We build inspection tools for 200 mm silicon wafers. Each tool needs a wafer-handling robot of the SCARA kind that lifts, turns and reaches, to move one wafer at a time between cassettes and the inspection stage in ordinary clean-room air.

1. Load: a 200 mm wafer weighs about 55 g. Rated payload is 0.25 kg. Only the wafer's back may be touched. Cassettes have 25 slots at 6.35 mm pitch.
2. Reach: bring the wafer's centre 530 mm from the robot's centre line, moving in a straight line.
3. Turning room: folded and holding a wafer, the robot turns inside a 370 mm circle.
4. Height: at least 170 mm of working travel. At the lowest working position the wafer is no more than 165 mm above the deck.
5. Pace: half a turn, folded, in 0.8 s; 170 mm of lift in 1 s; 120 wafers an hour, round the clock.
6. Placing: return to a taught station within 0.1 mm.
7. Mounting: the robot is lowered through our 252 mm deck opening and held by six M5 screws on a 266 mm circle. It may hang 470 mm below the deck. For bench use it is held by four M5 screws on a 200 mm circle.
8. Mass: 25 kg at most.
9. Connections: our controller holds the amplifiers and supplies 48 V and 24 V through three 25-pole D-sub cables, one for each axis. House vacuum is -80 kPa on 1/4 inch tube.
10. Failure: if electricity or vacuum is lost, the wafer stays held and the lift does not fall.
11. Cleanliness: apart from those connections, no cable or hose outside the robot, and all moving joints covered.
12. Quantity and cost: 150 a year, at a production cost of 9,000 euros or less each, tooling included.

## Design

**What the tool asks of the arm**

The payload pulls down with 0.25 × 9.81 = 2.45 N. The hard limits are geometric: reach 530 mm, yet fold inside a radius of 185 mm with a 200 mm wafer on board. The 252 mm opening limits everything below the deck. The 0.1 mm placing target rules out loose joints.

**Folding a long reach into a small circle**

I put the wafer's centre 192 mm from the wrist. At the elbows the links are 57 mm wide.

| Choice | Options at the brief's limits | Result |
|---|---|---|
| Arm | Two equal links of 169 mm | Elbow sweeps 169 + 28.5 = 197.5 mm: too wide. A blade 25 mm longer just squeezes it in, but sags about half as much again |
| | Three links, 1:2:1 | Chosen |
| Rotary drive | Geared servos | One arc-minute of backlash is 0.15 mm at 530 mm |
| | Direct torque motors | Chosen |
| Motor layout | Side by side | Two 135 mm housings need 270 mm: they do not pass the deck |
| | One above the other | Chosen |
| Lift | Belt on a 24-tooth pulley | Holding about 122 N takes 1.4 N m, so a reducer is needed |
| | Ball screw, 5 mm lead | About 0.11 N m: chosen |

The links are 100, 200 and 100 mm, so the wafer reaches 400 + 192 = 592 mm. With the short links at angle A to the line of travel and the middle link at minus A, the wrist stays on that line at 400 cos A. At 109° it lies 130 mm behind the centre. The second elbow is then the outermost point, at 164 mm, and the wafer's edge is at 162 mm.

Cost decides how the elbows are driven. A motor and encoder at each elbow and at the wrist would make four of each with the shoulder's, plus cables through turning joints. With belts, two of each do the same work.

**Three belts keep the hand straight**

The driving pulleys have 80, 40 and 20 teeth, and each drives a 40-tooth hub. This gives 2:1, 1:1 and 1:2. The belts are 3GT, 6 mm wide. At the motor's 3 N m peak the shoulder belt pulls 3 / 0.0382 = 79 N. Two eccentric idlers set each belt.

The elbows and the wrist each turn on a preloaded pair of 20 × 32 × 7 mm angular-contact bearings on a hollow post. At the elbows the post carries on upward to hold the next belt's driving pulley. The links lie at 24 mm pitch with 0.5 mm between them, so they can fold over each other.

**Two spindles in one column**

The outer spindle carries the shoulder link, and the inner one carries the 80-tooth pulley. Turning both swings the arm; turning the outer one alone extends it. Each motor gives 1.2 N m continuously and 3 N m at peak.

Folded, I estimate 0.06 kg m² with payload. So 3 / 0.06 = 50 rad/s², and half a turn at 360°/s takes 0.5 + 0.13 = 0.63 s. Stretched, the estimate is 0.23 kg m², so the controller limits the waist to 90°/s outside arm angles of 75 to 130°.

At 120 wafers an hour there are 30 s for each. Even 2.5 s at peak torque gives 3 × √(2.5/30) = 0.87 N m effective, under the 1.2 N m rating.

The stretched arm tilts the outer spindle with about 8 N m by estimate. Its 60 × 78 × 10 mm bearings stand 20 mm apart between centres, so each sees roughly 400 N.

**A lift that hangs below the deck**

The moving column slides inside the body. I estimate 12.4 kg on the carriage, or 122 N. The 0.32 N m servo gives 2π × 0.32 × 0.9 / 0.005 = 360 N. At 250 mm/s the screw turns at 3,000 rpm. Started and stopped at 2.5 m/s², 170 mm takes 0.68 + 0.1 = 0.78 s. A power-off brake holds the load.

Two 15 mm rails stand 66 mm apart on a milled spine. Rubber buffers at the ends of travel allow 200 mm, and the limit switches trip 6 mm before each end, leaving 188 mm.

The spine and two pillars carry the load between base and flange. The shell therefore carries none and can be 1.2 mm sheet. This serves the cost target better than turning a thick 244 mm tube.

**Holding the wafer when everything stops**

Vacuum needs only a thin blade. The wafer lies on the blade's flat top, so only its back is touched. The 2 mm blade leaves (6.35 − 0.73 − 2) / 2 = 1.8 mm above and below it in a cassette. Its suction recess has 864 mm² of open area. At -50 kPa it presses with 43 N, and friction of 0.3 holds 13 N. Swinging at 75° with the full payload needs about 5 N; I allow 6 N.

The solenoid valve is normally open, so a dead valve keeps the blade on vacuum. A check valve traps that vacuum if the supply fails.

**Made from stock, without moulds**

At 150 a year, castings would need tooling and would still be machined at every bearing seat.

| Pieces | Material | Process and what it asks |
|---|---|---|
| Base, flange, column, turret ring | Aluminium 6061-T6 | Turned; fits that must align are cut in one chucking where possible |
| Links and lids | Aluminium 6061-T6 | Milled from plate; rounded inside corners |
| Spine, saddle, bridge | Aluminium 6061-T6 | Milled; edges locate the rails |
| Shell | Stainless 304 | Laser-cut and rolled; open seam |
| Spindles | Stainless 303 | Turned; journals ground |
| Elbow and wrist posts | Stainless 304 | Turned, brazed, then ground |
| Hubs and arm pulleys | Aluminium 6061-T6 | Turned; teeth milled and hard anodised |
| Blade | Stainless 420 | Laser-cut, milled, hardened, ground |

Motors, encoders, guides, ball screw, bearings, belts, valves and connectors are bought.

**Lines that follow the motion**

Four 4 mm cables and one hose hang in a loop between a fixed mast and the saddle. Their bend radius is 29 mm, about seven cable diameters. The loop plugs in at both ends, so it can be changed alone. Vacuum continues through the hollow inner spindle, the posts and hoses in the link floors, with a rotary seal at each joint.

**Building and reaching it again**

1. Fit the ports and connectors, spine, rails and lift drive to the base, then the pillars.
2. Mount the column, and lower the finished rotary drive into it.
3. Lower the shell over the frame and screw down the flange.
4. Build the arm on the bench and screw it to both spindles through holes in the shoulder pulley.

Bearing pairs vary in width, so each is measured and shimmed to stand 0.04 mm proud before clamping. The arm comes off whole. A hatch under the base uncovers the lift belt. Changing an arm belt is slower, because its hub must come off the post.

**Check against the brief**

| Target | Verdict |
|---|---|
| 0.25 kg; cassette pitch | Blade sags about 0.6 mm at rated load, of the 1.8 mm free; clearance isn't shown until tilt at the wafer's far edge and droop of the whole arm are worked out; droop to be tested |
| Reach 530 mm | Met: 592 mm |
| Turn in 370 mm | Met: 329 mm at 109° |
| Travel 170 mm | Met: 188 mm between switches; 25 slots span 24 × 6.35 = 152.4 mm |
| Wafer within 165 mm of deck | Met: 148.5 mm at the lower switch |
| Half turn 0.8 s; lift 1 s | 0.63 s and about 0.8 s worked; to be tested |
| 120 wafers an hour | Torque suffices by estimate; heating and life to be tested |
| Placing 0.1 mm | Open: belt yield under drag to be worked out, then tested |
| Deck and bench fit | Met: 249.2 mm over the connectors, under 252; 422 mm deep, under 470; both screw circles provided |
| 25 kg | Estimated at about 23 kg; to be weighed |
| Controller and vacuum connections | Met: three 25-pole plugs, one an axis, and a fitting for 1/4 inch tube; pin assignment to be agreed |
| Safe on failure | Valve, check valve and brake are fitted; how long trapped vacuum holds must be calculated, and a reservoir added if too short; leakage and holding to be tested |
| Cleanliness | No outside lines; joints covered but for narrow running gaps, of which the column's is still to be closed; particles to be tested |
| 9,000 euros | Not costed: parts and work to be priced before release; served by belts, a sheet shell and no moulds |

Three weak spots stand out. The belts yield sideways by an estimated 0.9 mm per newton at full reach, so seal friction could hurt placing: 0.11 N at the wafer uses up the 0.1 mm. If the drag comes out higher, stiffer belts or lighter seals are needed. The column passes the flange with a 1 mm unsealed gap, which needs a seal or labyrinth ring. The waist and arm have no holding brakes: their shorted windings slow them, but do not lock them. The buyer must say whether they may drift after a stop; if not, both need brakes.

design.py (build123d, millimetres) builds the pieces and their assembly, and ends with product, the parts list, where each made piece names the folder of its shop programs. Its other words: bodies: what moves as one, the first standing still; joins: how the copies of a body hold; joints: a tree, each at 0 in the pose drawn; stops: copies that meet at the end of a range; couples: gears, screws, belts and cables; cables: drawn only; order: each copy with the way it comes from, and how far; show: about six seconds of the product at work; yearly: how many are made in a year; spec: the ratings, loads, sizes and flows of such a product; drives: what moves each axis; tools: tool points with their payload; tolerances: datums, sizes and fits that matter, by piece. Part 1 of 4:

FILE: design.py
"""Three-axis wafer robot: a ball-screw lift, two concentric torque motors and a belt-coupled 1:2:1 arm with a vacuum blade."""

import math
from functools import cache

from build123d import *


# Metric screws: pitch, clearance hole, counterbore and cap head
PITCH = {2: 0.4, 2.5: 0.45, 3: 0.5, 4: 0.7, 5: 0.8, 6: 1, 8: 1, 10: 1}
CLEARANCE = {2: 2.2, 2.5: 2.9, 3: 3.4, 4: 4.5, 5: 5.5, 6: 6.6}
COUNTERBORE = {2: 4.2, 2.5: 4.8, 3: 6, 4: 7.6, 5: 9, 6: 11}
CAP_HEAD = {2: 3.8, 2.5: 4.5, 3: 5.5, 4: 7, 5: 8.5, 6: 10}
SINK = 2.24  # ISO 10642 head, in thread diameters
FIT, WIDE_FIT, GLUE_GAP, SEAL_PRESS, EDGE, LEAD_IN = 0.03, 0.1, 0.02, 0.08, 0.4, 0.5
SMALL_EDGE, SHEET_EDGE = 0.2, 0.3  # the breaks at a small hole's mouth, and round the shell's openings and along its seam
# A piece is located by its pilot or its second dowel, and only clocked by its first: that one stands in a slot which points at the other
SLOT_PLAY, DOWEL_DEPTH = 1, 7
FLOAT = 0.5  # a floating bearing has room each way
# A matched pair of bearings comes up to 0.5 under its width (ISO 492). Each pair is measured in its seat, and shimmed by 0.5 to 1
# until it stands 0.03 to 0.05 proud: the screws clamp the outer rings, and then land the cap, retainer or link on the seat's rim
PAIR_UNDER, SHIM_T, SHIM_NIP = 0.5, 0.5, 0.04

# Body
SHELL_D, SHELL_T, SHELL_GAP = 244, 1.2, 1
BASE_RIM, FLANGE_D, FLANGE_Z, FLANGE_T = 8, 284, 422, 13
STEP_D, BASE_T, FLANGE_STEP, FLANGE_BORE = SHELL_D - 2 * SHELL_T - 0.3, 11.5, 7, 165  # the shell sits on a step at each end
FRAME_TOP = FLANGE_Z - FLANGE_STEP
FRAME_H = FRAME_TOP - BASE_T
DECK_CIRCLE = 266  # six M5 screws hang the robot in a tool's deck, whose opening of 252 passes the plugs
BENCH_CIRCLE = 200  # or four M5 threads under the base hold it to a bench
WINDOW_W, WINDOW_H, WINDOW_Z, WINDOW_R = 55, 54, 91, 2
OPENING_D, OBLONG_W, PORT_Z, ROUND_ANGLE = 24.5, 45, 25, 24
# The shell is closed by a strip behind its seam; with one row of screws out it springs open and slides down over the base
SEAM_GAP, SEAM_SPAN, SEAM_T, SEAM_TOP, SEAM_TAB, SEAM_NOTCH = 0.5, 16, 4, 410, (8.5, 3.2), 10  # the span is in degrees
SHELL_SCREW_Z, SHELL_SCREW_ANGLES = (30, 150, 270, 390), (86, 94)
SEAM_R = SHELL_D / 2 - SHELL_T - SEAM_T / 2
HATCH_T, HATCH_SCREWS, FOOT_SINK = 2, [(61, -27), (61, 27)], 6.5  # the hatch uncovers the Z belt and its motor's screws
FLANGE_POCKET, FLANGE_POCKET_ARCS = (101.5, 26, 13), [(132, 60), (228, 84)]  # radius, width, depth; start and span
FLANGE_WELL = (27, 11)  # takes the screw's free end, and the nut when the upper buffer gives

# Frame and lift
STROKE = 200
SPINE_W, SPINE_FACE, SPINE_BACK, SPINE_LAND = 88, 90, 106, 2
SPINE_SCREWS, SPINE_DOWELS = [(-33, 98), (33, 98)], [(-12, 98), (12, 98)]
SPINE_WINDOW, SPINE_WINDOW_Z = (36, 100), (80, 200, 320)
PILLAR_D, PILLAR_PILOT, PILLAR_THREAD, PILLARS = 16, (12, 2), 15, [(-90, -52), (90, -52)]
RAIL_X, RAIL_Z, RAIL_W, RAIL_H, RAIL_L, RAIL_PITCH, RAIL_END = 33, 22, 15, 10, 350, 40, 15  # MGN15
BLOCK_W, BLOCK_L, BLOCK_H, BLOCK_HOLES, BLOCK_Z = 32, 58.8, 16, 25, (58, 128)  # MGN15H
BUFFER_D, BUFFER_H, LOWER_BUFFER, UPPER_BUFFER = 12, 15, (0, 64), (66, 66)
CARRIAGE_Z, CARRIAGE_T, CARRIAGE_OPENING, CARRIAGE_PILOT = 185, 15, (100, 108), 3
SADDLE_W, SADDLE_T, SADDLE_WEB, SADDLE_HEAD, SADDLE_RIB, SADDLE_BAND, SADDLE_LAND = 100, 20, 9, 32, 24, 22, (6, 2)
SADDLE_BACK = SPINE_FACE - BLOCK_H
SADDLE_FRONT, SADDLE_Z = SADDLE_BACK - SADDLE_T, BASE_T + BUFFER_H
SADDLE_SCREWS, SADDLE_DOWELS = [(x, 63) for x in (-26, 0, 26)], [(-13, 65), (13, 65)]
SCREW_X, SCREW_D, SCREW_LEAD, NUT_D, NUT_CIRCLE, EAR_W, EAR_X = 101, 12, 5, 24, 32, 40, 117  # ball screw 1205
SCREW_TOP, NUT_PLAY = FRAME_TOP + 5, 0.5  # the screw's top runs free; the nut finds its line in an oversize hole before it is tightened
Z_CENTRES, Z_TEETH, Z_PULLEY_Z = 54, 24, 15
MOTOR_X, MOTOR_W, MOTOR_L, MOTOR_PILOT, MOTOR_CIRCLE = SCREW_X - Z_CENTRES, 40, 125, 30, 46
MOTOR_SLIDE = (-1, 5.5)  # away from the screw to tighten the belt, toward the screw to lift it over a pulley's flange
BRIDGE_X0, BRIDGE_W, BRIDGE_TUNNEL, BRIDGE_UNDER, BRIDGE_DECK = 22, 62, 42, 36, 42
BRIDGE_SCREWS, BRIDGE_DOWELS = [(x, y) for x in (32, 90) for y in (-26, 26)], [(46, -26), (76, 26)]
THRUST_BEARING, THRUST_CIRCLE, THRUST_CAP = (10, 22, 6), 28, (34, 5)  # its screws take 1 N m, and clamp the pair with about 3 kN against the lift's 1080 N
THRUST_LAND, THRUST_TOP = 19, BRIDGE_DECK + 2 * THRUST_BEARING[2]
BRIDGE_TOP = THRUST_TOP + SHIM_T - SHIM_NIP
SENSOR_Y, SENSOR_Z, SENSOR_HOLES, FLAG_T, FLAG_H, FLAG_SCREW_Y, FLAG_END = 98, 172, 19, 1.5, 12, (59, 69), 97
MAST_Y, MAST_W, MAST_T, MAST_TOP, MAST_FOOT, MAST_BEND = -8, 50, 3, 168, 30, 3
LOOP_X, LOOP_Z, LOOP_D, LANES, LANE_PITCH, LANE_W, LANE_DEPTH = -20, 17, 4, 5, 7, 4.5, 3.7
CLAMP_W, CLAMP_T, CLAMP_SCREWS, MAST_CLAMP_Z, SADDLE_CLAMP_Z = 12, 9, 42, 160, 93
# The loop is a harness of its own; it ends at two boards and a hose union on the saddle, where a hand reaches the plugs
ENCODER_BOARD, ENCODER_X, ENCODER_Z, ENCODER_HOLES, STANDOFF_H = (44, 40), (23, -27), 160, [(-18, 0), (18, 0)], 8  # arm, waist
PHASE_SOCKETS, LINE_SOCKET, HEAD_SOCKET = [(-6, -13), (-6, 13)], (11.5, -13), (11.5, 13)  # the loop plugs in below, the drive's leads above
UNION_X, UNION_Z, UNION_D, UNION_L, UNION_LUG = -2, 126, 9, 24, (8, 3)

# Services: D-sub 25 to IEC 60807-3, with 4-40 jack screws
PLUG_Y, PLUG_Z, PLUG_PITCH = -116, WINDOW_Z, 17.5
PLUG_FLANGE, JACK_PITCH, JACK_D, JACK_THREAD, PLUG_DEPTH = (53, 12.5, 0.8), 47.04, 2.85, 0.635, 6
VAC_X, PURGE_X, ALIGNER_X, PORT_FRONT, ALIGNER_FRONT = -9.5, 9.5, 50, -100, -84
PORT_X0, PORT_X1, PORT_STEP_X, PORT_BACK, PORT_TOP, GALLERY_Y = -52, 62, 32, -64, 38, -74
OUTLET_X, SWITCH_X, VALVE_SCREWS, FILTER_Y, PORT_SCREWS = -21.5, -41, 24, -82, [(-35, -91), (25, -91)]
VALVE_X = (VAC_X + OUTLET_X) / 2
VALVE_PORT, ORIFICE = 2.5, 0.8  # throttled so, the switch sees about -25 kPa with the blade empty and nearly the supply's -80 with a wafer on it
CHECK_VALVE, CHECK_PRESS = (5, 6), 0.03  # a cartridge under the valve shuts the vacuum in if the supply fails
BRACKET_W, BRACKET_TOP, BRACKET_FOOT, BRACKET_BACK, BRACKET_SCREWS = 58, 128, 8, -87, [(-20, -92), (20, -92)]
FORK_W, FORK_Z, FORK_R, BOARD_BOSS = 42, 63.5, 6.5, (7, 2.2)  # the bracket is a fork: the board slides in from above with its plugs soldered on
BOARD_T, BOARD_W, BOARD_BELOW, BOARD_ABOVE, BOARD_HOLES = 1.6, 90, 39, 75, (50, 64)
SOCKET_X, RELAY_SOCKET_X, RELAY_ROWS = 37.5, -7, (45.5, 63)  # the waist's and the arm's phases reach their sockets through a relay each
POWER_SOCKETS, POWER_TURNS, POWER_PITCH = [*[(RELAY_SOCKET_X, y) for y in RELAY_ROWS], (SOCKET_X, -PLUG_PITCH)], (270, 270, 90), 3.96  # JST VH for waist, arm and Z
SIGNAL_SOCKETS = [(-SOCKET_X, k * PLUG_PITCH) for k in (1, 0, -1)]  # JST PH
COIL_SOCKETS, SENSOR_SOCKETS = [(-37, 33), (6, 30)], [(x, 30) for x in (-14, -4, 16)]  # brake (JST XH) and valve (JST PH), which cannot be swapped; lower limit, upper limit, vacuum

# Turret
TURRET_D, COLUMN_TOP, RING_H, GAP = 163, 453, 27.5, 0.5
COLUMN_Z = CARRIAGE_Z + CARRIAGE_T
COLUMN_H = COLUMN_TOP - COLUMN_Z
COLUMN_BORE, COLUMN_RELIEF, COLUMN_LAND, COLUMN_CIRCLE = 149, 157, 14, 155

# Rotary drives, heights from the top of the column
MAIN_BEARING, MAIN_SPACER, INNER_BEARING = (60, 78, 10), 10, (25, 37, 7)
RING_STEP, RING_BOSS, RING_POCKET, RETAINER_CIRCLE, RETAINER_T = 4, 100, (104, 140, 16, 44), 89, 4
MAIN_Z = -11
MAIN_TOP = MAIN_Z + 2 * MAIN_BEARING[2] + MAIN_SPACER
RING_FOOT = MAIN_Z - SHIM_T + SHIM_NIP
MAIN_LANDS, INNER_LANDS = (65, 73), (28.8, 34)
MAIN_NUT_D, MAIN_NUT_H, MAIN_NUT_PITCH, MAIN_NUT_HOLES = 71, 8.5, 1, (3, 4)  # the holes take a pin spanner
MAIN_RELIEF, MAIN_THREAD_Z = (58.4, MAIN_Z - 1.5, MAIN_Z + PAIR_UNDER), MAIN_Z - 9  # diameter, from, to
ROTOR_SEAT, ROTOR_BORE = 58, 64  # each rotor is bonded to its scale hub's sleeve, and is led by a long slide fit before its magnets reach the stator
SPINDLE_FLANGE, SPINDLE_FLANGE_T, SPINDLE_CIRCLE, SPINDLE_BORE = 84, 6, 54, 46
SPINDLE_TOP = RING_H + GAP + 1
STEADY_Z = SPINDLE_TOP - FLOAT - INNER_BEARING[2]  # the waist spindle is held by its lower pair; its top bearing floats
HOUSING_D, HOUSING_H, HOUSING_BORE, HOUSING_CIRCLE, HOUSING_PILOT = 135, 60, 108, 125, 3  # the pilots, H7/g6, line up the waist spindle's bearings
STAGE_ANGLE, STAGE_TURN, LEAD_SLOT, HEAD_NOTCH = -22.5, 45, (8, 30), 30
STATOR_D, STATOR_BORE, STACK_H, ROTOR_H, MOTOR_DROP = 115, 80, 14, 26, 30  # the drop is from a housing's top to its motor's middle
ROTOR_FOOT = -MOTOR_DROP - ROTOR_H / 2
SCALE_D, SCALE_BORE, SCALE_T, SCALE_HUB_D, SCALE_HUB_T, SCALE_CIRCLE, SCALE_PILOT = 100, 66, 2, 78, 4, 52, 2
HEAD_Z, HEAD_SCREWS = ROTOR_FOOT - SCALE_HUB_T - SCALE_T - 1.5, [(61, -9), (61, 9)]
END_Z = -RING_STEP - 2 * HOUSING_H
END_T, END_FLOOR, END_BOSS, END_BOSS_H, END_PILOT, END_CIRCLE, END_RETAINER = 9, 3.5, 60, 20, (40, 2), 48, (58, 3)
SHAFT_D, SHAFT_BORE, SHAFT_NOSE, SHAFT_CIRCLE, SHAFT_SOCKET = 29, 9, 12, 19.5, 6
KEY, KEYSEAT_R, KEYWAY_R = (5, 16), 8.8, 14
CARRIER_NOSE = 30.5  # it clamps the inner ring, and leaves a wall outside the keyway
CARRIER_TOP = -RING_STEP - HOUSING_H + ROTOR_FOOT + ROTOR_H + 4
KEY_Z, NUT_SPACER, LOCKNUT_H = CARRIER_TOP - 14, 5.5, 7  # the spacer keeps the locknut clear of the end cap with the narrowest pair
LOCKNUT_Z = END_Z - END_FLOOR - 2 * INNER_BEARING[2] - NUT_SPACER - LOCKNUT_H
LOCKNUT_PITCH, SHAFT_RELIEF = 1.5, (22.8, LOCKNUT_Z + LOCKNUT_H + 1.5, LOCKNUT_Z + LOCKNUT_H + 4.5)  # diameter, from, to
SEAL_CAP_H, SEAL_CAP_ROOM, SEAL_CAP_WELL, SPINDLE_SEAL, NOSE_L = 24, 10.5, 17, (SHAFT_NOSE, 18, 3), 6
PIN = (3, 6)  # the dowels that clock the scale hubs, the shoulder pulley and the blade
SCALE_PIN_HOLE = 2.98  # the scale dowels hang downward, so their holes are reamed under size and grip them

# Arm, heights from the underside of a slim link
HEADING, LINK, LINK_W, TUB_H, LID_T, SHOULDER_SOLE = 188, 100, 57, 21, 2.5, 3
LINK_PITCH = TUB_H + LID_T + GAP
SHOULDER_Z = COLUMN_TOP + RING_H + GAP + SHOULDER_SOLE
LID_SCREW_Y, SOLE_RIB, SOLE_RIM, POST_CIRCLE = 25.5, 20, 3, 14
LID_SPLIT, SHOULDER_SPLIT, LID_SEAM = -18, 0, 0.2  # a lid stops short of the next link, so that it lifts off with the arm together
MIDDLE_LID_SCREWS = [(x, y) for x in (21, 79, 121, 179) for y in (-LID_SCREW_Y, LID_SCREW_Y)]
OUTER_LID_SCREWS = [(x, y) for x in (21, 79) for y in (-LID_SCREW_Y, LID_SCREW_Y)]
TURRET_LID_CIRCLE, TURRET_LID_ANGLES = 153, (60, 120, 180, 240, 300)
WALL, DECK, CORNER, LID_BOSS, LID_BOSS_H, TUB_BOSS, LUG = 2.5, 4.5, 3.2, 4.4, 4, 6, (10, 3, 3)
BELT_PITCH, BELT_W, BELT_BACK, PITCH_LINE = 3, 6, 1.3, 0.38  # 3GT, a belt for positioning
GROOVE_DEPTH, ROOT_R, FLANK_R, FLANK_OFFSET, TIP_R = 1.14, 0.85, 1.52, 0.61, 0.25  # the gaps have the 3GT tooth's own form, which leaves it no play
HUB_TEETH, TEETH_Z, TEETH_H, RIM = 40, 7, 7, 2  # every pulley has a rim under its belt, and the hubs one over it too
JOINT_BEARING, JOINT_LANDS, POST_SEAT = (20, 32, 7), (23, 29), 8  # a matched pair between equal spacers
HUB_D, HUB_CIRCLE, HUB_PILOT = 44, 38, 1
HUB_FLANGE_T, HUB_SPIGOT, HUB_STAKE = 0.5, 32, (33, 0.4)  # the spigot's end is rolled over the flange
HUB_TOP = LINK_PITCH + HUB_PILOT  # the next link lands on the hub, so its height owes nothing to the bearings' widths
RINGS_TOP, POST_NIP = HUB_TOP - SHIM_T, 0.8  # the inner rings stand proud of their post even with the narrowest pair
JOINT_SPACER, PULLEY_NOSE = RINGS_TOP - POST_SEAT - 2 * JOINT_BEARING[2], RINGS_TOP - LINK_PITCH
POST_TOP, POST_SPIGOT, POST_FOOT, POST_STUB, POST_DOWEL_R, NUT_TOP = RINGS_TOP - POST_NIP, 8, 1.5, 10, 7.5, 17
IDLER_BEARING, IDLER_THROW, IDLER_H, IDLER_COLLAR, IDLER_FLATS, IDLER_FLATS_H = (9, 17, 6), 2, 12, 11, 8, 3
BELT_Z, IDLER_Z = TEETH_Z + (TEETH_H - BELT_W) / 2, TEETH_Z + (TEETH_H - IDLER_BEARING[2]) / 2 - DECK
BELT_TEETH = {"shoulder": 130, "middle": 175, "outer": 98}
IDLERS = {"shoulder": (60, 24.5), "middle": (132, 13.7), "outer": (52, 15.3)}  # as drawn, each side holds half its belt; each idler takes up -0.55 to +0.75 mm at least
ARM_RANGE, STOP_R, STOP_ANGLE, STOP_PIN, STOP_SLEEVE, STOP_LUG = (-3, 168), 31, 240, (4, 12), (8, 6.5), 6  # a sleeved pin on the shoulder pulley meets two lugs under the lid
ACCESS_D = 9.5  # the shoulder screws go in through the pulley, so that the arm comes off whole

# Vacuum way through the arm
VACUUM_BORE, POST_BORE, POST_BORE_Z, PULLEY_GLAND = 4.5, 3.2, 3.3, 0.8
FEED_BEARING, FEED_SEAL = (4, 7, 2.5), (4, 7, 2)  # each feedthrough turns in a ball bearing, over a lip seal
FEED_POCKET = FEED_BEARING[2] + FEED_SEAL[2]
FEED_D, FEED_H, FEED_FLATS, FEED_COLLAR, FEED_SPIGOT_L, FEED_BORE, FEED_PORT = 12, 3.8, 9, (4.8, 0.3), 6, (2, 2.5), 2
STUB_D, STUB_L, STUB_WALL, STUB_BULGE, STUB_HOLE, STUB_FOOT, STUB_Z, STUB_ANGLE = 2, 16, 0.3, 2.4, 2.05, 2, 3.5, 150  # its foot stands on a shoulder, 2 from the axis
STUB_BORE, STUB_TIP = STUB_D - 2 * STUB_WALL, STUB_FOOT + STUB_L
HOSE_D, HOSE_LAP, HOSE_BEND, HOSE_APEX, HOSE_DIVES = 3, 5, 9, 23.5, {"shoulder": 35, "middle": 20, "outer": 20}
HOSE_GROOVE, STUB_SLOT, LAP_SLOT = 2.8, 2.6, 4  # the groove grips the hose, and keeps it 2 mm under the belt
ELBOW_TOP = LINK_PITCH + NUT_TOP
POST_PITCH, POST_RELIEF, PULLEY_NUT = 0.75, (8.8, ELBOW_TOP - 6.5, ELBOW_TOP - 5), (14, 3)  # diameter, from, to; across flats, height

# Hand
DISC_T, BLADE_L, BLADE_TIP_W, BLADE_T, BLADE_CORNER, CAP_D, CAP_T = 6.5, 212, 38, 2, 3, 49, 4
WRIST_CLAMP_T, DISC_RECESS = 3, 3.8  # the clamp's three screws take 0.3 N m
BLADE_PIN_ANGLES = (67.5, 202.5)  # two uneven dowels take the blade one way only
BLADE_PIN_POSITION = 0.015  # the zone for their holes, so that any blade goes on any wrist
TUBE_FOOT, TUBE_HEAD, TUBE_SEAT, TUBE_GLAND, TUBE_BORE = -3, 16, 4.6, 0.75, 2  # the wrist tube's head is bonded on a shoulder in the disc
CHANNEL_W, CHANNEL_DEPTH, STRIP_W, STRIP_T, SUCTION_X = 4, 1.2, 10, 0.5, 182
BOND_LINE = 0.1  # the strip's epoxy cures with the blade on a surface plate, so that the strip ends flush and the blade seats flat on its disc
STRIP_SEAT = STRIP_T + BOND_LINE
CHUCK_X, CHUCK_SIZE, CHUCK_DEPTH, CHUCK_PIP, CHUCK_PIP_PITCH = 192, 30, 0.3, 3, 8

UP, DOWN = (Align.CENTER, Align.CENTER, Align.MIN), (Align.CENTER, Align.CENTER, Align.MAX)
PLUS_X, MINUS_X, PLUS_Y, MINUS_Y, PLUS_Z, MINUS_Z = (1, 0, 0), (-1, 0, 0), (0, 1, 0), (0, -1, 0), (0, 0, 1), (0, 0, -1)


# Patterns


def polar(radius, angle):
    return radius * math.cos(math.radians(angle)), radius * math.sin(math.radians(angle))


def bolt_circle(d, count, start=0):
    return [polar(d / 2, start + 360 * k / count) for k in range(count)]


def seat(point, facing):
    """The place of a hole's mouth or a screw's head; its z points out of the work."""
    return Plane(origin=point, z_dir=facing).location


def seats(points, z, facing=PLUS_Z):
    return [seat((x, y, z), facing) for x, y in points]


def moved(frames, places):
    return [frame * place for frame in frames for place in places]


def sunk(places, depth):
    return moved(places, [Pos(0, 0, -depth)])


def pulley_d(teeth):
    return round(teeth * BELT_PITCH / math.pi - 2 * PITCH_LINE, 2)


# Features that many pieces share


def half_section(*corners):
    """The section of a turned piece, from corners (diameter, z) or (diameter, z, chamfer)."""
    with BuildSketch(Plane.XZ) as section:
        Polygon(*[(c[0] / 2, c[1]) for c in corners], align=None)
        for d, z, size in (c for c in corners if len(c) == 3):
            chamfer(section.vertices().sort_by_distance((d / 2, z, 0))[0], size)
    return section.sketch


def ring_section(bore, outside, z0, z1, edge=0.2):
    return half_section((bore, z0, edge), (outside, z0, edge), (outside, z1, edge), (bore, z1, edge))


def drilled(places, d, depth):
    with Locations(*places):
        Cylinder(d / 2, depth, align=DOWN, mode=Mode.SUBTRACT)


def tapped(places, size, depth, drill_depth=None):
    drilled(places, size, depth)
    drilled(places, size - PITCH[size], drill_depth or depth + 2 * PITCH[size])


def counterbored(places, size, head_depth, depth):
    drilled(places, CLEARANCE[size], depth)
    drilled(places, COUNTERBORE[size], head_depth)


def countersunk(places, size, depth):
    drilled(places, CLEARANCE[size], depth)
    with Locations(*places):
        Cone(size / 2, SINK * size / 2, (SINK - 1) * size / 2, align=DOWN, mode=Mode.SUBTRACT)


def deburred(places, d, edge=EDGE):
    with Locations(*places):
        Cone(d / 2, d / 2 + edge, edge, align=DOWN, mode=Mode.SUBTRACT)


def dowel_slot(d, at, toward, z):
    """The slot for a dowel that clocks a piece round another point."""
    with BuildSketch(Plane.XY.offset(z)) as slot:
        with Locations(at):
            SlotCenterToCenter(SLOT_PLAY, d + FIT, rotation=math.degrees(math.atan2(toward[1] - at[1], toward[0] - at[0])))
    return slot.sketch


def gap_flank(teeth):
    """Half a tooth gap that opens toward +x: the ends of its root, flank and tip arcs from the middle outward, and the arcs' centres."""
    outside, reach = pulley_d(teeth) / 2, FLANK_R + TIP_R
    root = Vector(outside - GROOVE_DEPTH + ROOT_R, 0)
    flank = root + Vector(math.sqrt((FLANK_R - ROOT_R) ** 2 - FLANK_OFFSET ** 2), -FLANK_OFFSET)
    out = outside - TIP_R + 0.01
    turn = math.acos((out ** 2 + flank.length ** 2 - reach ** 2) / (2 * out * flank.length))
    tip = Vector(*polar(out, math.degrees(math.atan2(flank.Y, flank.X) + turn)))
    on_flank = lambda centre: flank + (centre - flank).normalized() * FLANK_R
    return [root - Vector(ROOT_R, 0), on_flank(root), on_flank(tip), tip + tip.normalized() * TIP_R], [root, flank, tip]


def tooth_gaps(teeth, z, first=0):
    (middle, knee, shoulder, tip), _ = gap_flank(teeth)
    with BuildSketch() as gap:
        with BuildLine():
            ThreePointArc((knee.X, -knee.Y), middle, knee)
            flank = [RadiusArc(knee, shoulder, FLANK_R), RadiusArc(shoulder, tip, -TIP_R), Line(tip, (tip.X + 2, 0))]
            mirror(flank, Plane.XZ)
        make_face()
    with BuildSketch(Plane.XY.offset(z)) as gaps:
        with PolarLocations(0, teeth, first):
            add(gap.sketch)
    return gaps.sketch


def wrap(wheels):
    """The face inside a band that runs anticlockwise round wheels (x, y, radius); a negative radius presses on it from outside."""
    pairs = list(zip(wheels, wheels[1:] + wheels[:1]))
    ways = [math.degrees(math.atan2(b[1] - a[1], b[0] - a[0]) + math.asin((a[2] - b[2]) / math.dist(a[:2], b[:2]))) for a, b in pairs]
    touch = lambda wheel, way: Vector(*wheel[:2]) + Vector(*polar(wheel[2], way - 90))
    with BuildSketch() as face:
        with BuildLine():
            for (a, b), way, onward in zip(pairs, ways, ways[1:] + ways[:1]):
                turn = (onward - way) % 360 - 360 * (b[2] < 0)
                Line(touch(a, way), touch(b, way))
                ThreePointArc(touch(b, way), touch(b, way + turn / 2), touch(b, onward))
        make_face()
    return face.sketch


def link_outline(length, root_d, inset=0):
    return wrap([(0, 0, root_d / 2 - inset), (length, 0, LINK_W / 2 - inset)])


def corners_of(sketch):
    """The vertices at which an outline turns sharply."""
    ends = [(edge @ t, edge % t) for edge in sketch.edges() for t in (0, 1)]
    ways = lambda vertex: [way for point, way in ends if (point - Vector(vertex)).length < 1e-4]
    return [vertex for vertex in sketch.vertices() if abs(ways(vertex)[0].dot(ways(vertex)[1])) < 0.999]


# Hole patterns of the body

SHELL_SCREWS = [seat((*polar(SHELL_D / 2, a), z), (*polar(1, a), 0)) for a in SHELL_SCREW_ANGLES for z in SHELL_SCREW_Z]
DECK_SCREWS = bolt_circle(DECK_CIRCLE, 6)
RAIL_HOLES = [RAIL_END + RAIL_PITCH * k for k in range(RAIL_L // RAIL_PITCH + 1)]
RAIL_SCREWS = [seat((x, SPINE_FACE, RAIL_Z + z), MINUS_Y) for x in (-RAIL_X, RAIL_X) for z in RAIL_HOLES]
BLOCK_PATTERN = [(x * BLOCK_HOLES / 2, z * BLOCK_HOLES / 2) for x in (-1, 1) for z in (-1, 1)]
BLOCKS = [(x, z) for x in (-RAIL_X, RAIL_X) for z in BLOCK_Z]
BLOCK_SCREWS = [seat((x + u, SADDLE_BACK - SADDLE_WEB, z + v), MINUS_Y) for x, z in BLOCKS for u, v in BLOCK_PATTERN]
SENSORS = [Pos(-SPINE_W / 2, SENSOR_Y, SENSOR_Z + lift) for lift in (0, STROKE)]
SENSOR_PATTERN = [seat((0, 0, k * SENSOR_HOLES / 2), MINUS_X) for k in (-1, 1)]
FLAG_SCREWS = [seat((-SADDLE_W / 2, y, SENSOR_Z), MINUS_X) for y in FLAG_SCREW_Y]
NUT_SCREWS = [(SCREW_X + x, y) for x, y in bolt_circle(NUT_CIRCLE, 4, 45)]
THRUST_SCREWS = [(SCREW_X + x, y) for x, y in bolt_circle(THRUST_CIRCLE, 4, 45)]
MOTOR_SCREWS = [(MOTOR_X + x, y) for x, y in bolt_circle(MOTOR_CIRCLE, 4, 45)]
MAST_SCREWS = [(LOOP_X + x, MAST_Y - MAST_FOOT + 8) for x in (-15, 15)]
CLAMP_PATTERN = [(k * CLAMP_SCREWS / 2, 0) for k in (-1, 1)]
CLAMPS = [Plane((LOOP_X, MAST_Y, MAST_CLAMP_Z), PLUS_X, PLUS_Y).location, Plane((LOOP_X, SADDLE_FRONT, SADDLE_CLAMP_Z), PLUS_X, MINUS_Y).location]
ENCODER_BOARDS = [Plane((x, SADDLE_FRONT - STANDOFF_H, ENCODER_Z), PLUS_X, MINUS_Y).location for x in ENCODER_X]
STANDOFFS = moved(ENCODER_BOARDS, seats(ENCODER_HOLES, -STANDOFF_H))
UNION = Plane((UNION_X, SADDLE_FRONT, UNION_Z), PLUS_X, MINUS_Y).location
PLUGS = [Plane((0, PLUG_Y, PLUG_Z + k * PLUG_PITCH), PLUS_X, MINUS_Y).location for k in (1, 0, -1)]
JACK_PATTERN = [(k * JACK_PITCH / 2, 0) for k in (-1, 1)]
BOARD = Plane((0, PLUG_Y + PLUG_DEPTH, PLUG_Z), MINUS_X, PLUS_Y).location
BOARD_PATTERN = [(x * BOARD_HOLES[0] / 2, y * BOARD_HOLES[1] / 2) for x in (-1, 1) for y in (-1, 1)]
VALVE_PATTERN = [(k * VALVE_SCREWS / 2, 0) for k in (-1, 1)]
VALVE = Pos(VALVE_X, GALLERY_Y, PORT_TOP)
VAC_PORT, PURGE_PORT = (seat((x, PORT_FRONT, PORT_Z), MINUS_Y) for x in (VAC_X, PURGE_X))
ALIGNER_PORT = seat((ALIGNER_X, ALIGNER_FRONT, PORT_Z), MINUS_Y)
GALLERY_END, OUTLET_PORT = seat((PORT_X1, GALLERY_Y, PORT_Z), PLUS_X), seat((PORT_X0, GALLERY_Y, PORT_Z), MINUS_X)
SWITCH_PORT, CHECK_PORT, FILTER_PORT = Pos(SWITCH_X, GALLERY_Y, PORT_TOP), Pos(VAC_X, GALLERY_Y, PORT_TOP), Pos(PURGE_X, FILTER_Y, PORT_TOP)
COLUMN_SCREWS = bolt_circle(COLUMN_CIRCLE, 6, 30)
HOUSING_SCREWS, HOUSING_THREADS = (bolt_circle(HOUSING_CIRCLE, 4, k * STAGE_TURN / 2) for k in (1, 3))
SCALE_SCREWS, SCALE_PIN = bolt_circle(SCALE_CIRCLE, 4), polar(SCALE_CIRCLE / 2, 45)
SHAFT_SCREWS, SHAFT_PIN = bolt_circle(SHAFT_CIRCLE, 4, 45), polar(SHAFT_CIRCLE / 2, 0)
SHOULDER_SCREWS = bolt_circle(SPINDLE_CIRCLE, 6, 30)


# Body


def hatch_outline(play=0):
    left, right = BRIDGE_X0 + 7, BRIDGE_SCREWS[-1][0]
    side = BRIDGE_SCREWS[-1][1]
    return wrap([(x, y, r - play) for x, y, r in ((left, -side, 7), (right, -side, 7), (SCREW_X, 0, 18.5), (right, side, 7), (left, side, 7))])


def make_base():
    recess, slot = hatch_outline(), dowel_slot(4, *SPINE_DOWELS, BASE_T)
    opening = wrap([*[(x + MOTOR_SLIDE[x > MOTOR_X], y, 4.5) for x, y in MOTOR_SCREWS], (SCREW_X, 0, 15.5)])
    with BuildPart() as base:
        revolve(half_section((0, 0), (SHELL_D, 0, EDGE), (SHELL_D, BASE_RIM), (STEP_D, BASE_RIM), (STEP_D, BASE_T, LEAD_IN), (0, BASE_T)), Axis.Z)
        extrude(recess, HATCH_T, mode=Mode.SUBTRACT)
        extrude(opening, BASE_T, mode=Mode.SUBTRACT)
        tapped(seats(HATCH_SCREWS, HATCH_T, MINUS_Z), 3, 7)
        drilled([Pos(0, SEAM_R, BASE_T)], SEAM_NOTCH, BASE_T - BASE_RIM)  # the seam strip's tab turns the window to the plugs
        counterbored(seats(SPINE_SCREWS + PILLARS, 0, MINUS_Z), 6, 6.2, BASE_T)
        counterbored(seats(BRIDGE_SCREWS + PORT_SCREWS, 0, MINUS_Z), 4, FOOT_SINK, BASE_T)
        drilled(seats(PILLARS, BASE_T), PILLAR_PILOT[0], PILLAR_PILOT[1] + 0.2)
        drilled(seats(SPINE_DOWELS[1:] + BRIDGE_DOWELS, BASE_T), 4, DOWEL_DEPTH)
        extrude(slot, -DOWEL_DEPTH, mode=Mode.SUBTRACT)
        tapped(seats(bolt_circle(BENCH_CIRCLE, 4, 45), 0, MINUS_Z), 5, 8)
        tapped(seats(MAST_SCREWS + [LOWER_BUFFER], BASE_T), 4, 8.2)
    return base.part


def make_belt_hatch():
    outline = hatch_outline(0.3)
    with BuildPart() as hatch:
        extrude(outline, HATCH_T)
        countersunk(seats(HATCH_SCREWS, 0, MINUS_Z), 3, HATCH_T)
    return hatch.part


def make_shell():
    with BuildPart() as shell:
        with Locations((0, 0, BASE_RIM)):
            Cylinder(SHELL_D / 2, FLANGE_Z - SHELL_GAP - BASE_RIM, align=UP)
        Hole(SHELL_D / 2 - SHELL_T)
        with BuildSketch(Plane.XZ):
            with Locations((0, WINDOW_Z)):
                RectangleRounded(WINDOW_W, WINDOW_H, WINDOW_R)
            with Locations((0, PORT_Z)):
                SlotOverall(OBLONG_W, OPENING_D)
        extrude(amount=SHELL_D, mode=Mode.SUBTRACT)
        drilled([seat((*polar(SHELL_D / 2, ROUND_ANGLE - 90), PORT_Z), (*polar(1, ROUND_ANGLE - 90), 0))], OPENING_D, 5)
        chamfer([edge for face in shell.faces() for opening in face.inner_wires() for edge in opening.edges() if edge.center().Y < 0], SHEET_EDGE)
        drilled(SHELL_SCREWS, CLEARANCE[3], 5)
        Box(SEAM_GAP, SHELL_D, FLANGE_Z, align=(Align.CENTER, Align.MIN, Align.MIN), mode=Mode.SUBTRACT)
        chamfer(shell.edges(Select.LAST).filter_by(Axis.Z), SHEET_EDGE)
    return shell.part


def make_seam_strip():
    tab_w, tab_h = SEAM_TAB
    with BuildPart() as strip:
        with BuildSketch(Plane.XZ.rotated((0, 0, 90 - SEAM_SPAN / 2))):
            with Locations((SEAM_R, BASE_T - tab_h)):
                Rectangle(SEAM_T, SEAM_TOP - BASE_T + tab_h, align=(Align.CENTER, Align.MIN))
        revolve(axis=Axis.Z, revolution_arc=SEAM_SPAN)
        with Locations(*[(k * (tab_w / 2 + 10), SEAM_R, BASE_T) for k in (-1, 1)]):
            Box(20, 20, tab_h, align=DOWN, mode=Mode.SUBTRACT)
        drilled(sunk(SHELL_SCREWS, SHELL_T - 0.1), 3, SEAM_T + 0.2)
    return strip.part


def make_flange():
    slot = dowel_slot(4, *SPINE_DOWELS, -FLANGE_STEP)
    with BuildPart() as flange:
        revolve(half_section((FLANGE_BORE, -FLANGE_STEP, 1), (STEP_D, -FLANGE_STEP, LEAD_IN), (STEP_D, 0), (FLANGE_D, 0, EDGE), (FLANGE_D, FLANGE_T, EDGE),
                             (FLANGE_BORE, FLANGE_T, EDGE)), Axis.Z)
        drilled(seats(DECK_SCREWS, FLANGE_T), CLEARANCE[5], FLANGE_T)
        deburred(seats(DECK_SCREWS, FLANGE_T) + seats(DECK_SCREWS, 0, MINUS_Z), CLEARANCE[5])
        counterbored(seats(SPINE_SCREWS + PILLARS, FLANGE_T), 6, 6.2, FLANGE_T + FLANGE_STEP)
        deburred(seats(SPINE_SCREWS + PILLARS, FLANGE_T), COUNTERBORE[6])
        drilled(seats(PILLARS, -FLANGE_STEP, MINUS_Z), PILLAR_PILOT[0], PILLAR_PILOT[1] + 0.2)
        drilled(seats(SPINE_DOWELS[1:], -FLANGE_STEP, MINUS_Z), 4, DOWEL_DEPTH)
        extrude(slot, DOWEL_DEPTH, mode=Mode.SUBTRACT)
        drilled(seats([(SCREW_X, 0)], -FLANGE_STEP, MINUS_Z), *FLANGE_WELL)
        radius, width, depth = FLANGE_POCKET
        with BuildSketch(Plane.XY.offset(-FLANGE_STEP)):  # lightening pockets
            for first, span in FLANGE_POCKET_ARCS:
                SlotArc(CenterArc((0, 0), radius, first, span, mode=Mode.PRIVATE), width)
        extrude(amount=depth, mode=Mode.SUBTRACT)
    return flange.part


def make_spine():
    with BuildPart() as spine:
        with Locations((0, (SPINE_FACE + SPINE_BACK) / 2, BASE_T)):
            Box(SPINE_W, SPINE_BACK - SPINE_FACE, FRAME_H, align=UP)
        with Locations((0, SPINE_FACE - SPINE_LAND / 2, BASE_T)):  # the rails lie against the edges of this land
            Box(2 * RAIL_X - RAIL_W, SPINE_LAND, FRAME_H, align=UP)
        with BuildSketch(Plane.XZ):
            with Locations(*[(0, z) for z in SPINE_WINDOW_Z]):
                RectangleRounded(*SPINE_WINDOW, 8)
        extrude(amount=-SPINE_BACK, mode=Mode.SUBTRACT)
        tapped(RAIL_SCREWS, 3, 8)
        tapped(moved(SENSORS, SENSOR_PATTERN), 3, 6)
        for z, facing in ((BASE_T, MINUS_Z), (FRAME_TOP, PLUS_Z)):
            tapped(seats(SPINE_SCREWS, z, facing), 6, 13)
            drilled(seats(SPINE_DOWELS, z, facing), 4, DOWEL_DEPTH)
    return spine.part


def make_pillar():
    pilot_d, pilot_h = PILLAR_PILOT
    with BuildPart() as pillar:
        revolve(half_section((0, -pilot_h), (pilot_d - FIT, -pilot_h, LEAD_IN), (pilot_d - FIT, 0), (PILLAR_D, 0, EDGE), (PILLAR_D, FRAME_H, EDGE),
                             (pilot_d - FIT, FRAME_H), (pilot_d - FIT, FRAME_H + pilot_h, LEAD_IN), (0, FRAME_H + pilot_h)), Axis.Z)
        tapped([seat((0, 0, -pilot_h), MINUS_Z), Pos(0, 0, FRAME_H + pilot_h)], 6, PILLAR_THREAD)
    return pillar.part


def make_drive_bridge():
    slide, slot = MOTOR_SLIDE[1] - MOTOR_SLIDE[0], dowel_slot(4, *BRIDGE_DOWELS, BASE_T)
    with BuildPart() as bridge:
        with BuildSketch(Plane.XY.offset(BASE_T)) as plan:
            with Locations((BRIDGE_X0, 0)):
                Rectangle(SCREW_X + THRUST_CAP[0] / 2 - BRIDGE_X0, BRIDGE_W, align=(Align.MIN, Align.CENTER))
            fillet(plan.vertices().group_by(Axis.X)[-1], THRUST_CAP[0] / 2)
        extrude(amount=BRIDGE_DECK - BASE_T)
        with Locations((SCREW_X, 0, BRIDGE_DECK)):
            Cylinder(THRUST_CAP[0] / 2, BRIDGE_TOP - BRIDGE_DECK, align=UP)
        with Locations((SCREW_X, 0, BRIDGE_UNDER)):
            Box(2 * SCREW_X, BRIDGE_TUNNEL, BRIDGE_UNDER, align=DOWN, mode=Mode.SUBTRACT)
        drilled(seats([(SCREW_X, 0)], BRIDGE_TOP), THRUST_BEARING[1], BRIDGE_TOP - BRIDGE_DECK)
        drilled(seats([(SCREW_X, 0)], BRIDGE_TOP), THRUST_LAND, BRIDGE_TOP)
        with BuildSketch(Plane((sum(MOTOR_SLIDE) / 2, 0, BRIDGE_UNDER))):
            with Locations((MOTOR_X, 0)):
                SlotCenterToCenter(slide, MOTOR_PILOT + 0.1)
            with Locations(*MOTOR_SCREWS):
                SlotCenterToCenter(slide, CLEARANCE[4])
        extrude(amount=BRIDGE_DECK - BRIDGE_UNDER, mode=Mode.SUBTRACT)
        tapped(seats(THRUST_SCREWS, BRIDGE_TOP), 3, 8)
        tapped(seats(BRIDGE_SCREWS, BASE_T, MINUS_Z), 4, 9)
        drilled(seats(BRIDGE_DOWELS[1:], BASE_T, MINUS_Z), 4, DOWEL_DEPTH)
        extrude(slot, DOWEL_DEPTH, mode=Mode.SUBTRACT)
    return bridge.part


def make_thrust_cap():
    with BuildPart() as cap:
        revolve(ring_section(THRUST_LAND, THRUST_CAP[0], 0, THRUST_CAP[1]), Axis.Z)
        drilled(seats(bolt_circle(THRUST_CIRCLE, 4, 45), THRUST_CAP[1]), CLEARANCE[3], THRUST_CAP[1])
    return cap.part


def make_saddle():
    head, over, under = CARRIAGE_Z - SADDLE_HEAD, SADDLE_CLAMP_Z + SADDLE_BAND / 2, SADDLE_CLAMP_Z - SADDLE_BAND / 2
    with BuildPart() as saddle:
        with Locations((0, SADDLE_BACK - SADDLE_T / 2, SADDLE_Z)):
            Box(SADDLE_W, SADDLE_T, CARRIAGE_Z - SADDLE_Z, align=UP)
        with Locations((BLOCK_W / 2 - RAIL_X, SADDLE_BACK, SADDLE_Z)):  # the left rail's blocks lie against the edge of this land
            Box(*SADDLE_LAND, CARRIAGE_Z - SADDLE_Z, align=Align.MIN)
        with BuildSketch(Plane.XZ.offset(-SADDLE_FRONT)):
            for side, foot, top in ((1, 0, head), (-1, 0, under), (-1, over, head)):
                with Locations((side * (SADDLE_RIB + SADDLE_W) / 2, (foot + top) / 2)):
                    RectangleRounded(SADDLE_W, top - foot, 7)
        extrude(amount=SADDLE_WEB - SADDLE_T, mode=Mode.SUBTRACT)
        drilled(BLOCK_SCREWS, CLEARANCE[3], SADDLE_WEB)
        tapped(moved(CLAMPS[1:], seats(CLAMP_PATTERN, 0)) + STANDOFFS + [UNION * Pos(UNION_LUG[0], 0)], 3, 6)
        tapped(FLAG_SCREWS, 3, 6)
        tapped(seats(SADDLE_SCREWS, CARRIAGE_Z), 5, 12)
        drilled(seats(SADDLE_DOWELS, CARRIAGE_Z), 4, DOWEL_DEPTH)
    return saddle.part


def make_carriage_plate():
    slot = dowel_slot(4, *SADDLE_DOWELS, 0)
    with BuildPart() as plate:
        with BuildSketch() as plan:
            Circle(TURRET_D / 2)
            RectangleRounded(EAR_X, EAR_W, 8, align=(Align.MIN, Align.CENTER))
            SlotCenterPoint(Vector(UPPER_BUFFER) / 2, UPPER_BUFFER, BUFFER_D + 4)
            fillet(corners_of(plan), 7)
        extrude(amount=CARRIAGE_T)
        with Locations((0, 0, CARRIAGE_T)):
            Cylinder((COLUMN_BORE - WIDE_FIT) / 2, CARRIAGE_PILOT, align=UP)
        chamfer(plate.edges().group_by(Axis.Z)[-1], EDGE)
        with BuildSketch():
            RectangleRounded(*CARRIAGE_OPENING, 12)
        extrude(amount=CARRIAGE_T + CARRIAGE_PILOT, mode=Mode.SUBTRACT)
        drilled(seats([(SCREW_X, 0)], CARRIAGE_T), NUT_D + NUT_PLAY, CARRIAGE_T)
        drilled(seats(NUT_SCREWS, CARRIAGE_T), 4, CARRIAGE_T)
        drilled(seats([UPPER_BUFFER], CARRIAGE_T), 4, CARRIAGE_T)
        counterbored(seats(SADDLE_SCREWS, CARRIAGE_T + CARRIAGE_PILOT), 5, 7, CARRIAGE_T + CARRIAGE_PILOT)
        drilled(seats(SADDLE_DOWELS[1:], 0, MINUS_Z), 4, CARRIAGE_T + CARRIAGE_PILOT)
        extrude(slot, DOWEL_DEPTH, mode=Mode.SUBTRACT)
        drilled(seats(COLUMN_SCREWS, CARRIAGE_T), CLEARANCE[3], CARRIAGE_T)
    return plate.part


def make_limit_flag():
    with BuildPart() as flag:
        with BuildSketch():
            with Locations((FLAG_SCREW_Y[0] - 5, 0)):
                RectangleRounded(FLAG_END - FLAG_SCREW_Y[0] + 5, FLAG_H, 1.5, align=(Align.MIN, Align.CENTER))
            with Locations(*[(y, 0) for y in FLAG_SCREW_Y]):
                Circle(CLEARANCE[3] / 2, mode=Mode.SUBTRACT)
        extrude(amount=FLAG_T)
    return flag.part

def make_cable_mast():
    with BuildPart() as mast:
        with BuildSketch(Plane.YZ.offset(LOOP_X)) as side:
            with Locations((MAST_Y, BASE_T)):
                Rectangle(MAST_T, MAST_TOP - BASE_T, align=(Align.MAX, Align.MIN))
                Rectangle(MAST_FOOT, MAST_T, align=(Align.MAX, Align.MIN))
            fillet(side.vertices().sort_by_distance((MAST_Y - MAST_T, BASE_T + MAST_T, 0))[0], MAST_BEND)
            fillet(side.vertices().sort_by_distance((MAST_Y, BASE_T, 0))[0], MAST_BEND + MAST_T)
        extrude(amount=MAST_W / 2, both=True)
        drilled(seats(MAST_SCREWS, BASE_T + MAST_T), CLEARANCE[4], MAST_T)
        drilled(moved(CLAMPS[:1], seats(CLAMP_PATTERN, 0)), 3, MAST_T)
    return mast.part


def make_cable_clamp():
    with BuildPart() as clamp:
        Box(MAST_W, CLAMP_W, CLAMP_T, align=UP)
        with GridLocations(LANE_PITCH, 0, LANES, 1):
            Box(LANE_W, CLAMP_W, LANE_DEPTH, align=UP, mode=Mode.SUBTRACT)
        drilled(seats(CLAMP_PATTERN, CLAMP_T), CLEARANCE[3], CLAMP_T)
    return clamp.part


def make_port_block():
    with BuildPart() as block:
        with BuildSketch(Plane.XY.offset(BASE_T)) as plan:
            Polygon((PORT_X0, PORT_FRONT), (PORT_STEP_X, PORT_FRONT), (PORT_STEP_X, ALIGNER_FRONT), (PORT_X1, ALIGNER_FRONT), (PORT_X1, PORT_BACK), (PORT_X0, PORT_BACK), align=None)
            fillet(plan.vertices().sort_by_distance((PORT_STEP_X, ALIGNER_FRONT, 0))[0], 7)
        extrude(amount=PORT_TOP - BASE_T)
        tapped([GALLERY_END], 8, 10, PORT_X1 - VAC_X + 2)  # the supply gallery feeds the valve and the prealigner
        tapped([OUTLET_PORT], 5, 7, OUTLET_X - PORT_X0 + 2)  # the switched gallery
        tapped([VAC_PORT, PURGE_PORT], 10, 9)
        drilled([VAC_PORT], 4.2, GALLERY_Y - PORT_FRONT)
        drilled([PURGE_PORT], 4.2, FILTER_Y - PORT_FRONT)
        tapped([ALIGNER_PORT], 5, 5.5, GALLERY_Y - ALIGNER_FRONT)
        tapped([SWITCH_PORT, FILTER_PORT], 5, 7, PORT_TOP - PORT_Z + 2.5)
        drilled([Pos(OUTLET_X, GALLERY_Y, PORT_TOP)], VALVE_PORT, PORT_TOP - PORT_Z)
        drilled([CHECK_PORT], CHECK_VALVE[0], CHECK_VALVE[1] + 0.2)
        drilled([CHECK_PORT], CHECK_VALVE[0] - 0.2, CHECK_VALVE[1] + 0.7)  # the reamer's run-out
        drilled([CHECK_PORT], VALVE_PORT, CHECK_VALVE[1] + 2)
        drilled([CHECK_PORT], ORIFICE, PORT_TOP - PORT_Z)
        tapped(moved([VALVE], seats(VALVE_PATTERN, 0)), 3, 5)
        tapped(seats(BRACKET_SCREWS, PORT_TOP) + seats(PORT_SCREWS, BASE_T, MINUS_Z), 4, 9.5)
    return block.part


def make_plug_bracket():
    web = PLUG_DEPTH - BOARD_BOSS[1]
    with BuildPart() as bracket:
        with Locations((0, PLUG_Y, PORT_TOP)):
            Box(BRACKET_W, web, BRACKET_TOP - PORT_TOP, align=(Align.CENTER, Align.MIN, Align.MIN))
            Box(BRACKET_W, BRACKET_BACK - PLUG_Y, BRACKET_FOOT, align=(Align.CENTER, Align.MIN, Align.MIN))
        with Locations(*moved([BOARD], seats(BOARD_PATTERN, 0))):
            Cylinder(BOARD_BOSS[0] / 2, BOARD_BOSS[1], align=DOWN)
        with BuildSketch(Plane.XZ.offset(-PLUG_Y)):
            with Locations((0, FORK_Z)):
                RectangleRounded(FORK_W, BRACKET_TOP, FORK_R, align=(Align.CENTER, Align.MIN))
        extrude(amount=-web, mode=Mode.SUBTRACT)
        drilled(moved(PLUGS, seats(JACK_PATTERN, 0)), JACK_D, web)
        drilled(moved([BOARD], seats(BOARD_PATTERN, 0)), 3, PLUG_DEPTH)
        drilled(seats(BRACKET_SCREWS, PORT_TOP + BRACKET_FOOT), CLEARANCE[4], BRACKET_FOOT)
    return bracket.part


def make_interface_board():
    with BuildPart() as board:
        with BuildSketch():
            with Locations((0, -BOARD_BELOW)):
                Rectangle(BOARD_W, BOARD_BELOW + BOARD_ABOVE, align=(Align.CENTER, Align.MIN))
            with Locations(*BOARD_PATTERN):
                Circle(1.6, mode=Mode.SUBTRACT)
            with Locations(*POWER_SOCKETS):
                with GridLocations(0, POWER_PITCH, 1, 4):
                    Circle(0.85, mode=Mode.SUBTRACT)
        extrude(amount=BOARD_T)
    return board.part


def make_encoder_board():
    with BuildPart() as board:
        with BuildSketch():
            Rectangle(*ENCODER_BOARD)
            with Locations(*ENCODER_HOLES):
                Circle(1.6, mode=Mode.SUBTRACT)
            with Locations(*PHASE_SOCKETS):
                with GridLocations(POWER_PITCH, 0, 4, 1):
                    Circle(0.85, mode=Mode.SUBTRACT)
        extrude(amount=BOARD_T)
    return board.part


# Turret and rotary drives


def make_column():
    with BuildPart() as column:
        revolve(half_section((COLUMN_BORE, 0, LEAD_IN), (TURRET_D, 0, EDGE), (TURRET_D, COLUMN_H, 0.3), (COLUMN_BORE, COLUMN_H, LEAD_IN),
                             (COLUMN_BORE, COLUMN_H - COLUMN_LAND), (COLUMN_RELIEF, COLUMN_H - COLUMN_LAND), (COLUMN_RELIEF, COLUMN_LAND), (COLUMN_BORE, COLUMN_LAND)), Axis.Z)
        tapped(seats(COLUMN_SCREWS, COLUMN_H) + seats(COLUMN_SCREWS, 0, MINUS_Z), 3, 9)
    return column.part


def make_turret_ring():
    spigot, pilot = COLUMN_BORE - WIDE_FIT, STATOR_D - FIT
    inner, outer, depth, span = RING_POCKET
    recess = SPINDLE_TOP - SPINDLE_FLANGE_T - 1
    with BuildPart() as ring:
        revolve(half_section((MAIN_BEARING[1], RING_FOOT, LEAD_IN), (RING_BOSS, RING_FOOT, EDGE), (RING_BOSS, -RING_STEP - HOUSING_PILOT),
                             (pilot, -RING_STEP - HOUSING_PILOT, LEAD_IN), (pilot, -RING_STEP), (spigot, -RING_STEP, LEAD_IN), (spigot, 0),
                             (TURRET_D, 0, 0.3), (TURRET_D, RING_H, 0.3), (SPINDLE_FLANGE + 2, RING_H, LEAD_IN), (SPINDLE_FLANGE + 2, recess),
                             (MAIN_LANDS[1], recess), (MAIN_LANDS[1], MAIN_TOP), (MAIN_BEARING[1], MAIN_TOP)), Axis.Z)
        with BuildSketch(Plane.XY.offset(RING_H)):  # lightening pockets
            with PolarLocations(0, 6):
                SlotArc(CenterArc((0, 0), (inner + outer) / 4, -span / 2 + 6, span - 12, mode=Mode.PRIVATE), (outer - inner) / 2)
        extrude(amount=-depth, mode=Mode.SUBTRACT)
        counterbored(seats(COLUMN_SCREWS, RING_H), 3, RING_H - 18, RING_H)
        tapped(seats(bolt_circle(RETAINER_CIRCLE, 6), RING_FOOT, MINUS_Z), 3, 7.5)
        tapped(moved([Rot(0, 0, STAGE_ANGLE)], seats(HOUSING_SCREWS, -RING_STEP, MINUS_Z)), 4, 10)
    return ring.part


def retainer(bore, outside, thickness, screws):
    with BuildPart() as ring:
        revolve(ring_section(bore, outside, 0, thickness, 0.3), Axis.Z)
        countersunk(seats(screws, thickness), 3, thickness)
    return ring.part


def make_main_retainer():
    return retainer(MAIN_LANDS[1], RING_BOSS, RETAINER_T, bolt_circle(RETAINER_CIRCLE, 6))


def make_end_retainer():
    return retainer(INNER_LANDS[1], *END_RETAINER, bolt_circle(END_CIRCLE, 4))


def spacer(bore, outside, height):
    with BuildPart() as ring:
        revolve(ring_section(bore, outside, 0, height), Axis.Z)
    return ring.part


def make_main_inner_spacer():
    return spacer(MAIN_BEARING[0] + 0.1, MAIN_LANDS[0], MAIN_SPACER)


def make_main_outer_spacer():
    return spacer(MAIN_LANDS[1], MAIN_BEARING[1] - 0.1, MAIN_SPACER)


def make_nut_spacer():
    return spacer(INNER_BEARING[0] + 0.1, INNER_LANDS[0], NUT_SPACER)


def make_main_locknut():
    thread, nose = MAIN_BEARING[0], MAIN_LANDS[0]
    with BuildPart() as nut:
        revolve(half_section((thread, -MAIN_NUT_H, 0.3), (MAIN_NUT_D, -MAIN_NUT_H, EDGE), (MAIN_NUT_D, -1, EDGE), (nose, -1), (nose, 0, 0.2), (thread, 0, 0.3)), Axis.Z)
        drilled(seats(bolt_circle((thread + MAIN_NUT_D) / 2, 4), -MAIN_NUT_H, MINUS_Z), *MAIN_NUT_HOLES)
    return nut.part


def make_arm_spindle():
    foot, under, journal = -RING_STEP + ROTOR_FOOT - SCALE_PILOT, SPINDLE_TOP - SPINDLE_FLANGE_T, MAIN_BEARING[0]
    seat_z, (relief_d, relief_foot, relief_top) = STEADY_Z - FLOAT, MAIN_RELIEF
    with BuildPart() as spindle:
        revolve(half_section((SPINDLE_BORE, foot, LEAD_IN), (ROTOR_SEAT - FIT, foot, LEAD_IN), (ROTOR_SEAT - FIT, MAIN_THREAD_Z), (journal, MAIN_THREAD_Z, 0.7),
                             (journal, relief_foot), (relief_d, relief_foot), (relief_d, relief_top), (journal, relief_top, 0.3), (journal, MAIN_TOP), (MAIN_LANDS[0], MAIN_TOP),
                             (MAIN_LANDS[0], under), (SPINDLE_FLANGE - FIT, under, EDGE), (SPINDLE_FLANGE - FIT, SPINDLE_TOP, EDGE),
                             (INNER_BEARING[1], SPINDLE_TOP, EDGE), (INNER_BEARING[1], seat_z), (INNER_LANDS[1], seat_z),
                             (INNER_LANDS[1], seat_z - 4), (SPINDLE_BORE, seat_z - 4)), Axis.Z)
        tapped(seats(SHOULDER_SCREWS, SPINDLE_TOP), 4, 7)
        tapped(seats(SCALE_SCREWS, foot, MINUS_Z), 3, 7)
        drilled(seats([SCALE_PIN], foot, MINUS_Z), SCALE_PIN_HOLE, PIN[1] / 2 + 0.5)
    return spindle.part


def make_motor_housing():
    shoulder, foot = -MOTOR_DROP - STACK_H / 2, -HOUSING_H - HOUSING_PILOT
    with BuildPart() as housing:
        revolve(half_section((STATOR_D, 0, LEAD_IN), (HOUSING_D, 0, EDGE), (HOUSING_D, -HOUSING_H, EDGE), (STATOR_D - FIT, -HOUSING_H), (STATOR_D - FIT, foot, LEAD_IN),
                             (HOUSING_BORE, foot, EDGE), (HOUSING_BORE, shoulder), (STATOR_D, shoulder)), Axis.Z)
        with Locations((HOUSING_D / 2, 0, HEAD_Z)):
            Box(HOUSING_D / 2, HEAD_NOTCH, HOUSING_H, align=DOWN, mode=Mode.SUBTRACT)
        with Locations((-HOUSING_D / 2, 0, 0)):
            Box(HOUSING_D / 2, *LEAD_SLOT, align=DOWN, mode=Mode.SUBTRACT)
        counterbored(seats(HOUSING_SCREWS, -HOUSING_H, MINUS_Z), 4, 18, HOUSING_H)
        tapped(seats(HOUSING_THREADS, -HOUSING_H, MINUS_Z), 4, 10)
        tapped(seats(HEAD_SCREWS, HEAD_Z, MINUS_Z), 3, 7.5)
    return housing.part


def make_scale_hub():
    foot, floor, sleeve = -SCALE_HUB_T - SCALE_T, -SCALE_PILOT, ROTOR_BORE - 2 * GLUE_GAP
    slot = dowel_slot(PIN[0], SCALE_PIN, (0, 0), foot)
    with BuildPart() as hub:
        revolve(half_section((INNER_LANDS[1], foot, EDGE), (SCALE_BORE - 0.1, foot, EDGE), (SCALE_BORE - 0.1, -SCALE_HUB_T), (SCALE_HUB_D, -SCALE_HUB_T, EDGE),
                             (SCALE_HUB_D, 0, EDGE), (sleeve, 0), (sleeve, ROTOR_H, LEAD_IN), (ROTOR_SEAT, ROTOR_H, LEAD_IN), (ROTOR_SEAT, floor), (INNER_LANDS[1], floor, EDGE)), Axis.Z)
        drilled(seats(SCALE_SCREWS, floor), CLEARANCE[3], floor - foot)
        extrude(slot, floor - foot, mode=Mode.SUBTRACT)
    return hub.part


def make_rotor_carrier():
    face, nose = -RING_STEP - HOUSING_H + ROTOR_FOOT - SCALE_PILOT, END_Z - END_FLOOR
    with BuildPart() as carrier:
        revolve(half_section((INNER_BEARING[0] + 0.02, nose, 0.3), (CARRIER_NOSE, nose), (CARRIER_NOSE, nose + 1), (INNER_LANDS[1] - 1, nose + 4), (INNER_LANDS[1] - 1, face),
                             (ROTOR_SEAT - FIT, face, LEAD_IN), (ROTOR_SEAT - FIT, CARRIER_TOP, EDGE), (INNER_BEARING[0] + 0.02, CARRIER_TOP, LEAD_IN)), Axis.Z)
        with Locations((0, 0, nose)):
            Box(KEYWAY_R, KEY[0], CARRIER_TOP - nose, align=(Align.MIN, Align.CENTER, Align.MIN), mode=Mode.SUBTRACT)
        tapped(seats(SCALE_SCREWS, face, MINUS_Z), 3, 7)
        drilled(seats([SCALE_PIN], face, MINUS_Z), SCALE_PIN_HOLE, PIN[1] / 2 + 0.5)
    return carrier.part


def make_waist_spindle():
    journal, top, foot = INNER_BEARING[0], SPINDLE_TOP + SHAFT_SOCKET, LOCKNUT_Z
    relief_d, relief_foot, relief_top = SHAFT_RELIEF
    with BuildPart() as spindle:
        revolve(half_section((SHAFT_BORE, foot - NOSE_L), (SHAFT_NOSE, foot - NOSE_L, LEAD_IN), (SHAFT_NOSE, foot), (journal, foot, 1), (journal, relief_foot), (relief_d, relief_foot),
                             (relief_d, relief_top), (journal, relief_top), (journal, CARRIER_TOP), (SHAFT_D, CARRIER_TOP, 0.3),
                             (SHAFT_D, STEADY_Z, 0.3), (journal, STEADY_Z), (journal, top, LEAD_IN),
                             (SHAFT_NOSE, top), (SHAFT_NOSE, top + 0.7), (SHAFT_BORE, top + 0.7)), Axis.Z)
        with BuildSketch(Plane.YZ.offset(KEYSEAT_R)):
            with Locations((0, KEY_Z)):
                SlotOverall(KEY[1], KEY[0], rotation=90)
        extrude(amount=KEY[0], mode=Mode.SUBTRACT)
        tapped(seats(SHAFT_SCREWS, top), 3, 8)
        drilled(seats([SHAFT_PIN], top), PIN[0], PIN[1] / 2 + 0.5)
    return spindle.part
